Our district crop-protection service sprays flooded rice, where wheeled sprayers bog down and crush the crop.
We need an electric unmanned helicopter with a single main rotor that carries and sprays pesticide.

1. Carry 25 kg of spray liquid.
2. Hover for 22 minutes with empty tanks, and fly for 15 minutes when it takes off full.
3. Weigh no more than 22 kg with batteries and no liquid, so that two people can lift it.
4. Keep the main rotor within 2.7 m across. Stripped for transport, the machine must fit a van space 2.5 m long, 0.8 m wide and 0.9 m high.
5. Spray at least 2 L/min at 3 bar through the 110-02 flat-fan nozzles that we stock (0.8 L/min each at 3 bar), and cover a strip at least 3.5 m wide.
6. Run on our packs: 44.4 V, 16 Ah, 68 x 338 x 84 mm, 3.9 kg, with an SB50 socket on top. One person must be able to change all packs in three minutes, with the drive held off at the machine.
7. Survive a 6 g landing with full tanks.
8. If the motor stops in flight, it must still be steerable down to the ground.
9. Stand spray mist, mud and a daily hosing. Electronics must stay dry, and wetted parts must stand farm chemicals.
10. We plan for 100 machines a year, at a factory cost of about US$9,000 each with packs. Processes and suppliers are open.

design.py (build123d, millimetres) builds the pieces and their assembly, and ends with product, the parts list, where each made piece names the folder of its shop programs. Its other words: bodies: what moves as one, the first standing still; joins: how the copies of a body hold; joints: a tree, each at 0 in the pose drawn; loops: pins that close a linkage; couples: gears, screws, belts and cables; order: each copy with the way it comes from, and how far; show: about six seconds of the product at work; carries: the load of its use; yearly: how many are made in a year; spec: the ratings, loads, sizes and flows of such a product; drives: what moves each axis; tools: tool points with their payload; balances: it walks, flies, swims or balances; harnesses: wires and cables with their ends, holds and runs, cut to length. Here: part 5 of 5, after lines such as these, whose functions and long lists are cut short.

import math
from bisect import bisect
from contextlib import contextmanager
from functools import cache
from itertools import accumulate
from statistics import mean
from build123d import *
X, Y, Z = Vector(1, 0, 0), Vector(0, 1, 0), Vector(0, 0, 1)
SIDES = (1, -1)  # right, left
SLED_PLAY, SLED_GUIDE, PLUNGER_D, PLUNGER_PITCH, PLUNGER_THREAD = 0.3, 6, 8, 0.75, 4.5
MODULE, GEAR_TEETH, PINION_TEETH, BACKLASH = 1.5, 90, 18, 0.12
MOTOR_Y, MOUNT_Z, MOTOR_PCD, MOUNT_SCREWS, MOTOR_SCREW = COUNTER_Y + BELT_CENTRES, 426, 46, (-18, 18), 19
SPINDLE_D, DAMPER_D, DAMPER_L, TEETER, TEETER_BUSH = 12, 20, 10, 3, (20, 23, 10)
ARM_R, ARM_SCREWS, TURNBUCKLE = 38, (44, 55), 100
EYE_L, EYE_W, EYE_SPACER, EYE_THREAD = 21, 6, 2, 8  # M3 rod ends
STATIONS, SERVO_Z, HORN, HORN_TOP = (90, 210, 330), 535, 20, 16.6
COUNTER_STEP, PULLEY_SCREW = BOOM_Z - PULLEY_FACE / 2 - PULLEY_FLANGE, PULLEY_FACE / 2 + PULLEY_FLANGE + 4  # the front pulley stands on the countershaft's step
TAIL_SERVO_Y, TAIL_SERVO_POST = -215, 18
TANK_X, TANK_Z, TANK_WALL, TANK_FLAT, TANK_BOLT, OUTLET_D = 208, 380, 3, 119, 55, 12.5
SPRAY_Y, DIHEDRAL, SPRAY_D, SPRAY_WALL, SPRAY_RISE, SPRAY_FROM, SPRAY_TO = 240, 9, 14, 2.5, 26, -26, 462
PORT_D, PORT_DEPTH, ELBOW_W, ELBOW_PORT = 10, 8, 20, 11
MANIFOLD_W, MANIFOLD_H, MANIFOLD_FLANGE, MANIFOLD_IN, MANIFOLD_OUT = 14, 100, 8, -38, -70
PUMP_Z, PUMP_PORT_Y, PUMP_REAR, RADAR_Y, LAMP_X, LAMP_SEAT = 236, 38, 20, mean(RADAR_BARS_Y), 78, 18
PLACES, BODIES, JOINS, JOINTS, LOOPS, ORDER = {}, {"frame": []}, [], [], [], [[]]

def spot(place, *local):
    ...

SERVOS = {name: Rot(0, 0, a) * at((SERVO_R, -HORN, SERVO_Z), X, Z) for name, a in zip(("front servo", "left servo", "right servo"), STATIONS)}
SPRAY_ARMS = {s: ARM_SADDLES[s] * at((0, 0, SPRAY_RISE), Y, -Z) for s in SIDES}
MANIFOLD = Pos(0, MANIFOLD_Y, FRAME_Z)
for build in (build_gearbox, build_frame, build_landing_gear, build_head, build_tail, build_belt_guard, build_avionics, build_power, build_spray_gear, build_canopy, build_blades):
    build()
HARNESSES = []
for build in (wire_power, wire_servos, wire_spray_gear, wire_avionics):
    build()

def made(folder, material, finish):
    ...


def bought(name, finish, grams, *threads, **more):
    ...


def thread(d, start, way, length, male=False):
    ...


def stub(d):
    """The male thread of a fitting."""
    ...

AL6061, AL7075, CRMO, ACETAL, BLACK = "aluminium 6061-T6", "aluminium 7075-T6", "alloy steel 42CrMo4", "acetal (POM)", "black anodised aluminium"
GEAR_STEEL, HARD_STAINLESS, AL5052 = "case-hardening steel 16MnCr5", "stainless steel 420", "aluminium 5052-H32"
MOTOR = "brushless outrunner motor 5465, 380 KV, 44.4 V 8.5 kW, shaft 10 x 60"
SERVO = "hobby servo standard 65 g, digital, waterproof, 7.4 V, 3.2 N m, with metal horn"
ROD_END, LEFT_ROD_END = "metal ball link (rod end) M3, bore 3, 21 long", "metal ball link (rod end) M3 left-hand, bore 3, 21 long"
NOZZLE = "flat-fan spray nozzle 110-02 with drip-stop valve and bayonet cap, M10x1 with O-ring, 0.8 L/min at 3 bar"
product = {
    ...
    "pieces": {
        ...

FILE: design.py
        "Boom saddle": made("boom_saddle", AL6061, BLACK),
        "Boom cap": made("boom_cap", AL6061, BLACK),
        "Stay clamp": made("stay_clamp", "PA12", "black plastic"),
        "Rod guide": made("rod_guide", "PA12", "black plastic"),
        "Fairing collar": made("fairing_collar", "PA12", "black plastic"),
        "Fin clamp": made("fin_clamp", "PA12", "black plastic"),
        "Fin": made("fin", AL7075, BLACK),
        "Stay": made("stay", AL6061, BLACK),
        "Stay end": made("stay_end", AL6061, BLACK),
        "Pushrod": made("pushrod", AL6061, BLACK),
        "Tail housing": made("tail_housing", AL6061, "#c8203c anodised aluminium"),
        "Tail shaft": made("tail_shaft", HARD_STAINLESS, "stainless steel"),
        "Tail hub": made("tail_hub", HARD_STAINLESS, "stainless steel"),
        "Tail grip": made("tail_grip", AL7075, BLACK),
        "Tail blade": made("tail_blade", "maple", "light grey paint"),
        "Tail bush": made("tail_bush", AL7075, BLACK),
        "Tail doubler": made("tail_doubler", AL7075, BLACK),
        "Tail weight": made("tail_weight", "stainless steel 303", "stainless steel"),
        "Pitch sleeve": made("pitch_sleeve", "phosphor bronze", "bronze"),
        "Pitch yoke": made("pitch_yoke", AL7075, BLACK),
        "Pitch ring": made("pitch_ring", AL7075, BLACK),
        "Tail link": made("tail_link", ACETAL, "black plastic"),
        "Bellcrank": made("bellcrank", AL7075, BLACK),
        "Tank": made("tank", "HDPE", "#ecebe4 plastic"),
        "Tank nut": made("tank_nut", "stainless steel 316", "stainless steel"),
        "Tank lid": made("tank_lid", "PP", "#c8203c plastic"),
        "Lid gasket": made("lid_gasket", "foam", "black rubber"),
        "Tank bracket": made("tank_bracket", "aluminium 5052-H32", "aluminium"),
        "Tank brace": made("tank_brace", AL5052, "aluminium"),
        "Arm saddle": made("arm_saddle", AL6061, "aluminium"),
        "Spray arm": made("spray_arm", AL6061, BLACK),
        "Nozzle elbow": made("nozzle_elbow", AL6061, BLACK),
        "Manifold": made("manifold", ACETAL, "white plastic"),
        "Right panel": made("right_panel", "ASA", "white plastic"),
        "Left panel": made("left_panel", "ASA", "white plastic"),
        "Right nose": made("right_nose", "ASA", "white plastic"),
        "Left nose": made("left_nose", "ASA", "white plastic"),
        "Top cowl": made("top_cowl", "ASA", "black plastic"),
        "Motor stator": bought(MOTOR, "black paint", 760, *[thread(4, p.position, Z, 10) for p in PolarLocations(MOTOR_PCD / 2, 4, 45).locations]),
        "Motor rotor": bought(MOTOR, "aluminium", 520),
        "Motor pulley": bought("timing pulley 5GT, 25 teeth, 25 mm belt, bore 10", "aluminium", 88, *[thread(4, way * 5 + Z * MOTOR_SCREW, way, 6.5) for way in (X, Y)]),
        "Drive wheel": bought("timing pulley 5GT, 60 teeth, 25 mm belt, webbed, finish-bored 35 with keyway and circlip groove", "aluminium", 185),
        "Motor belt": bought("high-torque timing belt 5GT (5MGT3), 5 mm, 25 wide, endless, 600 long, 120 teeth", "black rubber", 60, material="rubber", flexible=True),
        "Freewheel": bought("sprag freewheel CSK15PP, both rings keyed, 15 x 35 x 11, 17 N m", "steel", 60),
        "Shaft key": bought("parallel key DIN 6885-3 A 5 x 3 x 18", "steel", 2),
        "Wheel key": bought("parallel key DIN 6885 A 2 x 2 x 20", "steel", 0.6),
        "Wheel circlip": bought("bore circlip DIN 472 35 x 1.5, groove 37 x 1.6", "blackened steel", 3.3, material="spring steel"),
        "Sleeve circlip": bought("stainless shaft circlip DIN 471 10 x 1, groove 9.6 x 1.1", "stainless steel", 0.4, material="spring steel"),
        "Tail pulley": bought("flanged timing pulley 5GT, 18 teeth, 12 mm belt, bore 8", "aluminium", 24, *[thread(4, way * 4 + Z * PULLEY_SCREW, way, 5) for way in (X, Y)]),
        "Tail belt": bought("high-torque timing belt 5GT (5MGT3), 5 mm, 12 wide, endless, 2740 long, 548 teeth", "black rubber", 130, material="rubber", flexible=True),
        "Mast bearing inner": {"bought": "BEARING 6902"},
        "Mast bearing outer": {"bought": "BEARING 6902"},
        "Countershaft bearing inner": {"bought": "BEARING 6001"},
        "Countershaft bearing outer": {"bought": "BEARING 6001"},
        "Motor bearing inner": {"bought": "BEARING 6900"},
        "Motor bearing outer": {"bought": "BEARING 6900"},
        "Root bearing inner": {"bought": "BEARING 6001"},
        "Root bearing outer": {"bought": "BEARING 6001"},
        "Grip bearing inner": {"bought": "BEARING 6901"},
        "Grip bearing outer": {"bought": "BEARING 6901"},
        "Slider bearing inner": {"bought": "BEARING 6800"},
        "Slider bearing outer": {"bought": "BEARING 6800"},
        "Tail grip bearing inner": bought("stainless ball bearing SMR126-2RS, 6 x 12 x 4", "stainless steel", 0.6),
        "Tail grip bearing outer": bought("stainless ball bearing SMR126-2RS, 6 x 12 x 4", "stainless steel", 1.1),
        "Tail bearing inner": bought("stainless flanged ball bearing SF688-2RS, 8 x 16 x 5", "stainless steel", 1.4),
        "Tail bearing outer": bought("stainless flanged ball bearing SF688-2RS, 8 x 16 x 5", "stainless steel", 3),
        "Swash bearing inner": bought("stainless thin section bearing 40 x 52 x 7, sealed, radial, 3.4 kN", "stainless steel", 13),
        "Swash bearing outer": bought("stainless thin section bearing 40 x 52 x 7, sealed, radial, 3.4 kN", "stainless steel", 20),
        "Swash ball inner": bought("stainless spherical plain bearing GEH15C, 15 x 30 x 16", "stainless steel", 26),  # its bore is honed to slide on the mast
        "Swash ball outer": bought("stainless spherical plain bearing GEH15C, 15 x 30 x 16", "stainless steel", 19),
        "Thrust bearing seat": bought("stainless thrust ball bearing S51101, 12 x 26 x 9, 14 kN", "stainless steel", 14),
        "Thrust bearing washer": bought("stainless thrust ball bearing S51101, 12 x 26 x 9, 14 kN", "stainless steel", 8),
        "Tail thrust seat": bought("stainless thrust ball bearing SF6-12M, 6 x 12 x 4.5", "stainless steel", 1.4),
        "Tail thrust washer": bought("stainless thrust ball bearing SF6-12M, 6 x 12 x 4.5", "stainless steel", 0.8),
        "Tail shim": bought("stainless shim ring 9 x 11.8 x 0.5", "stainless steel", 0.2),
        "Teeter bush": bought("wrapped composite bush 20 x 23 x 10, PTFE-lined", "bronze", 7.5),
        "Rod end": bought(ROD_END, "zinc steel", 4.5, thread(3, X * EYE_L, -X, 10)),
        "Rod end ball": bought(ROD_END, "chrome", 1.5),
        "Left-hand rod end": bought(LEFT_ROD_END, "zinc steel", 4.5, thread(3, X * EYE_L, -X, 10)),
        "Left-hand rod end ball": bought(LEFT_ROD_END, "chrome", 1.5),
        "Left-hand nut": bought("thin nut DIN 439 M3 left-hand, stainless", "stainless steel", 0.3, thread(3, Vector(), Z, 1.5)),
        "Turnbuckle": bought("stainless turnbuckle rod M3 x 100, right- and left-hand", "stainless steel", 12, thread(3, Vector(), Z, 14, True), thread(3, Z * TURNBUCKLE, -Z, 14, True)),
        "Ball stud": bought("stainless ball stud M3, 6 mm ball with hexagon socket", "stainless steel", 1.3, thread(3, Vector(), -Z, 5, True)),
        "Link rod": {"bought": "ROD M3x54"},
        "Lock nut": {"bought": "ISO4035 M3x0.5 A4"},
        "Link stud": {"bought": "ISO4026 M3x16"},
        "Guide pin": {"bought": "ISO2338 4x30"},
        "Dowel": {"bought": "ISO2338 3x10"},
        "Spring pin": bought("spring pin ISO 8752 4 x 22", "blackened steel", 1.4),
        "Servo case": bought(SERVO, "black plastic", 64),
        "Servo horn": bought(SERVO, "aluminium", 5, thread(3, Vector(0, -HORN, HORN_TOP), -Z, 4)),
        "Battery": bought("lithium-polymer battery pack 12S 44.4 V 16 Ah 15C, soft-cased, with protection board, fuse and thermistor", "dark grey plastic", 3900),
        "Battery pad": bought("self-adhesive non-slip sponge rubber pad 56 x 324 x 3", "black rubber", 15, material="rubber"),
        "Battery strap": bought("hook-and-loop strap 20 x 400", "#c8203c plastic", 9, material="fabric", flexible=True),
        "Sled plunger": bought("mini indexing plunger for sheet metal, M8 x 0.75, stainless pin 5 x 5, with rest position", "black plastic", 12, thread(PLUNGER_D, Vector(), -Z, PLUNGER_THREAD, True) | {"pitch": PLUNGER_PITCH}),
        "Stop button": bought("emergency stop button 16 mm, 30 mm head, twist release, 1 NC", "red plastic", 16, thread(16, Z * -0.5, -Z, 9, True)),
        "Panel nut M16": bought("plastic panel nut M16 x 1", "grey plastic", 1.5, thread(16, Vector(), Z, 4)),
        "Speed controller": bought("brushless speed controller 12S 250 A, with fan, governor, solid-state main switch on a stop loop, and two fused auxiliary outputs", "aluminium", 470),
        "Autopilot": bought("helicopter autopilot with gyros and barometer, 6 to 8.4 V 2 W", "orange plastic", 60),
        "Damping pad": bought("self-adhesive damping pad 44 x 38 x 3", "black rubber", 2, material="foam"),
        "Receiver": bought("radio receiver 2.4 GHz, serial output, 5 V", "black plastic", 12),
        "Satellite aerial": bought("satellite receiver and compass puck, 60 mm, 5 V", "black plastic", 45),
        "Radar": bought("24 GHz radar altimeter 92 x 63 x 6, 5 V", "black plastic", 45),
        "Status lamp": bought("LED status lamp 12 V 1 W, green, M8 stud", "#10b040 plastic", 22, thread(8, Vector(), -Z, 8, True)),
        "Pump": bought("diaphragm pump 12 V 3 A, 3.5 L/min, 4.8 bar, on rubber feet", "#8a8468 plastic", 480, thread(PORT_D, Y * PUMP_REAR, Y, PORT_DEPTH), thread(PORT_D, Vector(15, PUMP_PORT_Y, 0), -X, PORT_DEPTH)),
        "Strainer": bought("suction strainer 50 mesh with push-in tee, M10x1 with O-ring, 8 mm hose", "white plastic", 28, stub(PORT_D)),
        "Flow meter": bought("turbine flow meter 0.3 to 6 L/min, 5 to 24 V, M10x1 with O-ring, 8 mm hose", "white plastic", 30, stub(PORT_D)),
        "Hose fitting": bought("push-in fitting M10x1 with O-ring, 8 mm hose, acetal", "light grey plastic", 5, stub(PORT_D)),
        "Tank outlet": bought("bulkhead elbow M12x1, 8 mm hose, acetal", "white plastic", 14, thread(12, Vector(), Z, 12, True)),
        "Outlet nut": {"bought": "ISO4035 M12x1 A4"},
        "Outlet seal": bought("flat seal FKM 12 x 24 x 2", "black rubber", 1, material="rubber FKM"),
        "Sealing washer": bought("sealing washer FKM 16 x 22 x 4", "black rubber", 1.3, material="rubber FKM"),
        "Vent valve": bought("snap-in duckbill valve FKM, for a 4 mm hole", "#c8203c rubber", 0.3, material="rubber FKM"),
        "Nozzle body": bought(NOZZLE, "black plastic", 16, stub(PORT_D)),
        "Nozzle cap": bought(NOZZLE, "#e8b010 plastic", 5),
        "Tube plug": bought("ribbed tube plug for 16 mm thin-walled tube", "black plastic", 2, material="LDPE"),
        "Grommet": bought("rubber grommet 4 x 8 x 1.5", "white rubber", 0.6, material="rubber"),
        "Cable grommet": bought("rubber cable grommet 7 x 10 x 1.5", "black rubber", 0.5, material="rubber"),
        "Box vent": bought("self-adhesive vent 12.5 x 21.5, ePTFE membrane on a polyester backing, IP67", "white plastic", 0.1, material="PET"),
        "Thumb screw": bought("knurled thumb screw M4 x 12, stainless, with a plastic head", "white plastic", 3, thread(4, Vector(), -Z, 12, True)),
        "Wafer screw": bought("ultra-low-head socket screw M4 x 8, head 8 x 0.9", "zinc steel", 1, thread(4, Vector(), -Z, 8, True)),
        "Servo standoff": bought("hexagon standoff M3 x 18", "aluminium", 1, thread(3, Vector(), Z, TAIL_SERVO_POST)),
        "Shoulder screw 4x6": bought("pivot shoulder screw M3, shoulder 4 x 6, stainless", "stainless steel", 1.8, thread(3, Z * -6, -Z, 7, True)),
        "Shoulder screw 4x12": bought("pivot shoulder screw M3, shoulder 4 x 12, stainless", "stainless steel", 2.4, thread(3, Z * -12, -Z, 7, True)),
        "Shoulder screw 4x16": bought("pivot shoulder screw M3, shoulder 4 x 16, stainless", "stainless steel", 2.8, thread(3, Z * -16, -Z, 7, True)),
        "Insert M4": {"bought": "INSERT M4x6"},
        "Washer M4": {"bought": "ISO7089 M4"},
        "Large washer M3": bought("large washer ISO 7093 M3, stainless", "stainless steel", 0.35),
        "Large washer M8": bought("large washer ISO 7093 M8, 300 HV", "zinc steel", 6.2),
        "Set screw M4x5": {"bought": "ISO4026 M4x5 A4"},
        "Tapping screw": {"bought": "TAPPING 2.9x9.5"},
        "Screw M3x10": {"bought": "ISO4762 M3x10"},
        "Screw M3x12": {"bought": "ISO4762 M3x12"},
        "Screw M3x14": {"bought": "ISO4762 M3x14"},
        "Screw M3x16": {"bought": "ISO4762 M3x16"},
        "Screw M3x18": {"bought": "ISO4762 M3x18"},
        "Screw M3x25": {"bought": "ISO4762 M3x25"},
        "Screw M3x40": {"bought": "ISO4762 M3x40 12.9"},
        "Screw M4x8": {"bought": "ISO4762 M4x8 12.9"},
        "Screw M4x12": {"bought": "ISO4762 M4x12"},
        "Screw M4x16": {"bought": "ISO4762 M4x16"},
        "Screw M4x20": {"bought": "ISO4762 M4x20"},
        "Screw M4x25": {"bought": "ISO4762 M4x25"},
        "Screw M4x60": {"bought": "ISO4762 M4x60"},
        "Screw M5x35": {"bought": "ISO4762 M5x35 12.9"},
        "Screw M6x45": {"bought": "ISO4762 M6x45 12.9"},
        "Screw M8x16": {"bought": "ISO4762 M8x16 12.9"},
        "Button screw M3x6": {"bought": "ISO7380 M3x6"},
        "Button screw M4x8": {"bought": "ISO7380 M4x8"},
        "Button screw M4x10": {"bought": "ISO7380 M4x10"},
        "Button screw M4x14": {"bought": "ISO7380 M4x14"},
        "Button screw M6x12": {"bought": "ISO7380 M6x12 A4"},
        "Lock nut M3": {"bought": "ISO10511 M3"},
        "Lock nut M4": {"bought": "ISO10511 M4"},
        "Lock nut M5": {"bought": "ISO7040 M5"},
        "Lock nut M6": {"bought": "ISO10511 M6x1 A4"},
    },
    "bodies": BODIES,
    "joins": JOINS,
    "joints": JOINTS,
    "loops": LOOPS,
    "couples": [
        {"follows": "countershaft", "drive": "main rotor", "ratio": GEAR_TEETH / PINION_TEETH, "between": ["Pinion-1", "Main gear-1"]},
        {"follows": "motor", "drive": "countershaft", "between": ["Motor pulley-1", "Drive wheel-1"], "belt": "Motor belt-1"},
        {"follows": "tail rotor", "drive": "countershaft", "ratio": 1, "between": ["Tail pulley-2", "Tail pulley-1"], "belt": "Tail belt-1"},
    ],
    "drives": [
        {"joint": "main rotor", "by": ["Motor stator-1", "Motor rotor-1"], "rated": 56, "peak": 72, "speed": 7500},  # 190 and 250 A through 12:1, at 1250 rpm
        *({"joint": name, "by": [f"Servo case-{k}", f"Servo horn-{k}"], "rated": 1.1, "peak": 3.2, "speed": 460} for k, name in enumerate([*SERVOS, "tail servo"], 1)),
    ],
    "tools": [{"on": f"Tank-{k}", "at": [s * TANK_X, 0, TANK_Z], "payload_kg": 12.5} for k, s in enumerate(SIDES, 1)],
    "carries": [{"on": ["Tank-1", "Tank-2"], "newtons": 245}],
    "balances": True,  # it flies
    "harnesses": HARNESSES,
    "order": ORDER[0],
    "show": [
        {"move": {"front servo": 14, "left servo": 14, "right servo": 14, "tail servo": 18}, "seconds": 1},
        {"move": {"front servo": -20, "left servo": 10, "right servo": 10, "tail servo": -18, "teeter": TEETER}, "seconds": 1},
        {"move": {"main rotor": 180, "front servo": 0, "left servo": 17, "right servo": -17, "tail servo": 0, "teeter": -TEETER}, "seconds": 2, "steady": True},
        {"move": {"main rotor": 540, "front servo": 8, "left servo": 8, "right servo": 8, "tail servo": 8, "teeter": 0}, "seconds": 2, "steady": True},
    ],
    "spec": {
        "grams": 22000,
        "volts": 44.4,
        "watts": 3400,  # hovering empty; it takes 6.6 kW with full tanks
        "run_hours": 0.37,  # empty; a sortie that starts full lasts 15 minutes
        "loads": [{"joint": "main rotor", "newton_metres": 56}, {"on": "Head block-1", "newtons": 745, "way": [0, 0, 1]}, {"in": "Spray arm-1", "bar": 4.8}],  # lift: 50.6 kg at 1.5 g
        "flows": [
            {"of": "water", "bar": 3, "in": spot(MANIFOLD, MANIFOLD_W + 18, 0, MANIFOLD_IN), "out": spot(MANIFOLD, -MANIFOLD_W - 18, 0, MANIFOLD_OUT), "bore": 4},
            {"of": "water", "bar": 3, "in": spot(SPRAY_ARMS[1], 0, 0, SPRAY_FROM - 18), "out": spot(PLACES["Nozzle body"][1], 0, 0, 40), "bore": 3},
        ],
    },
}
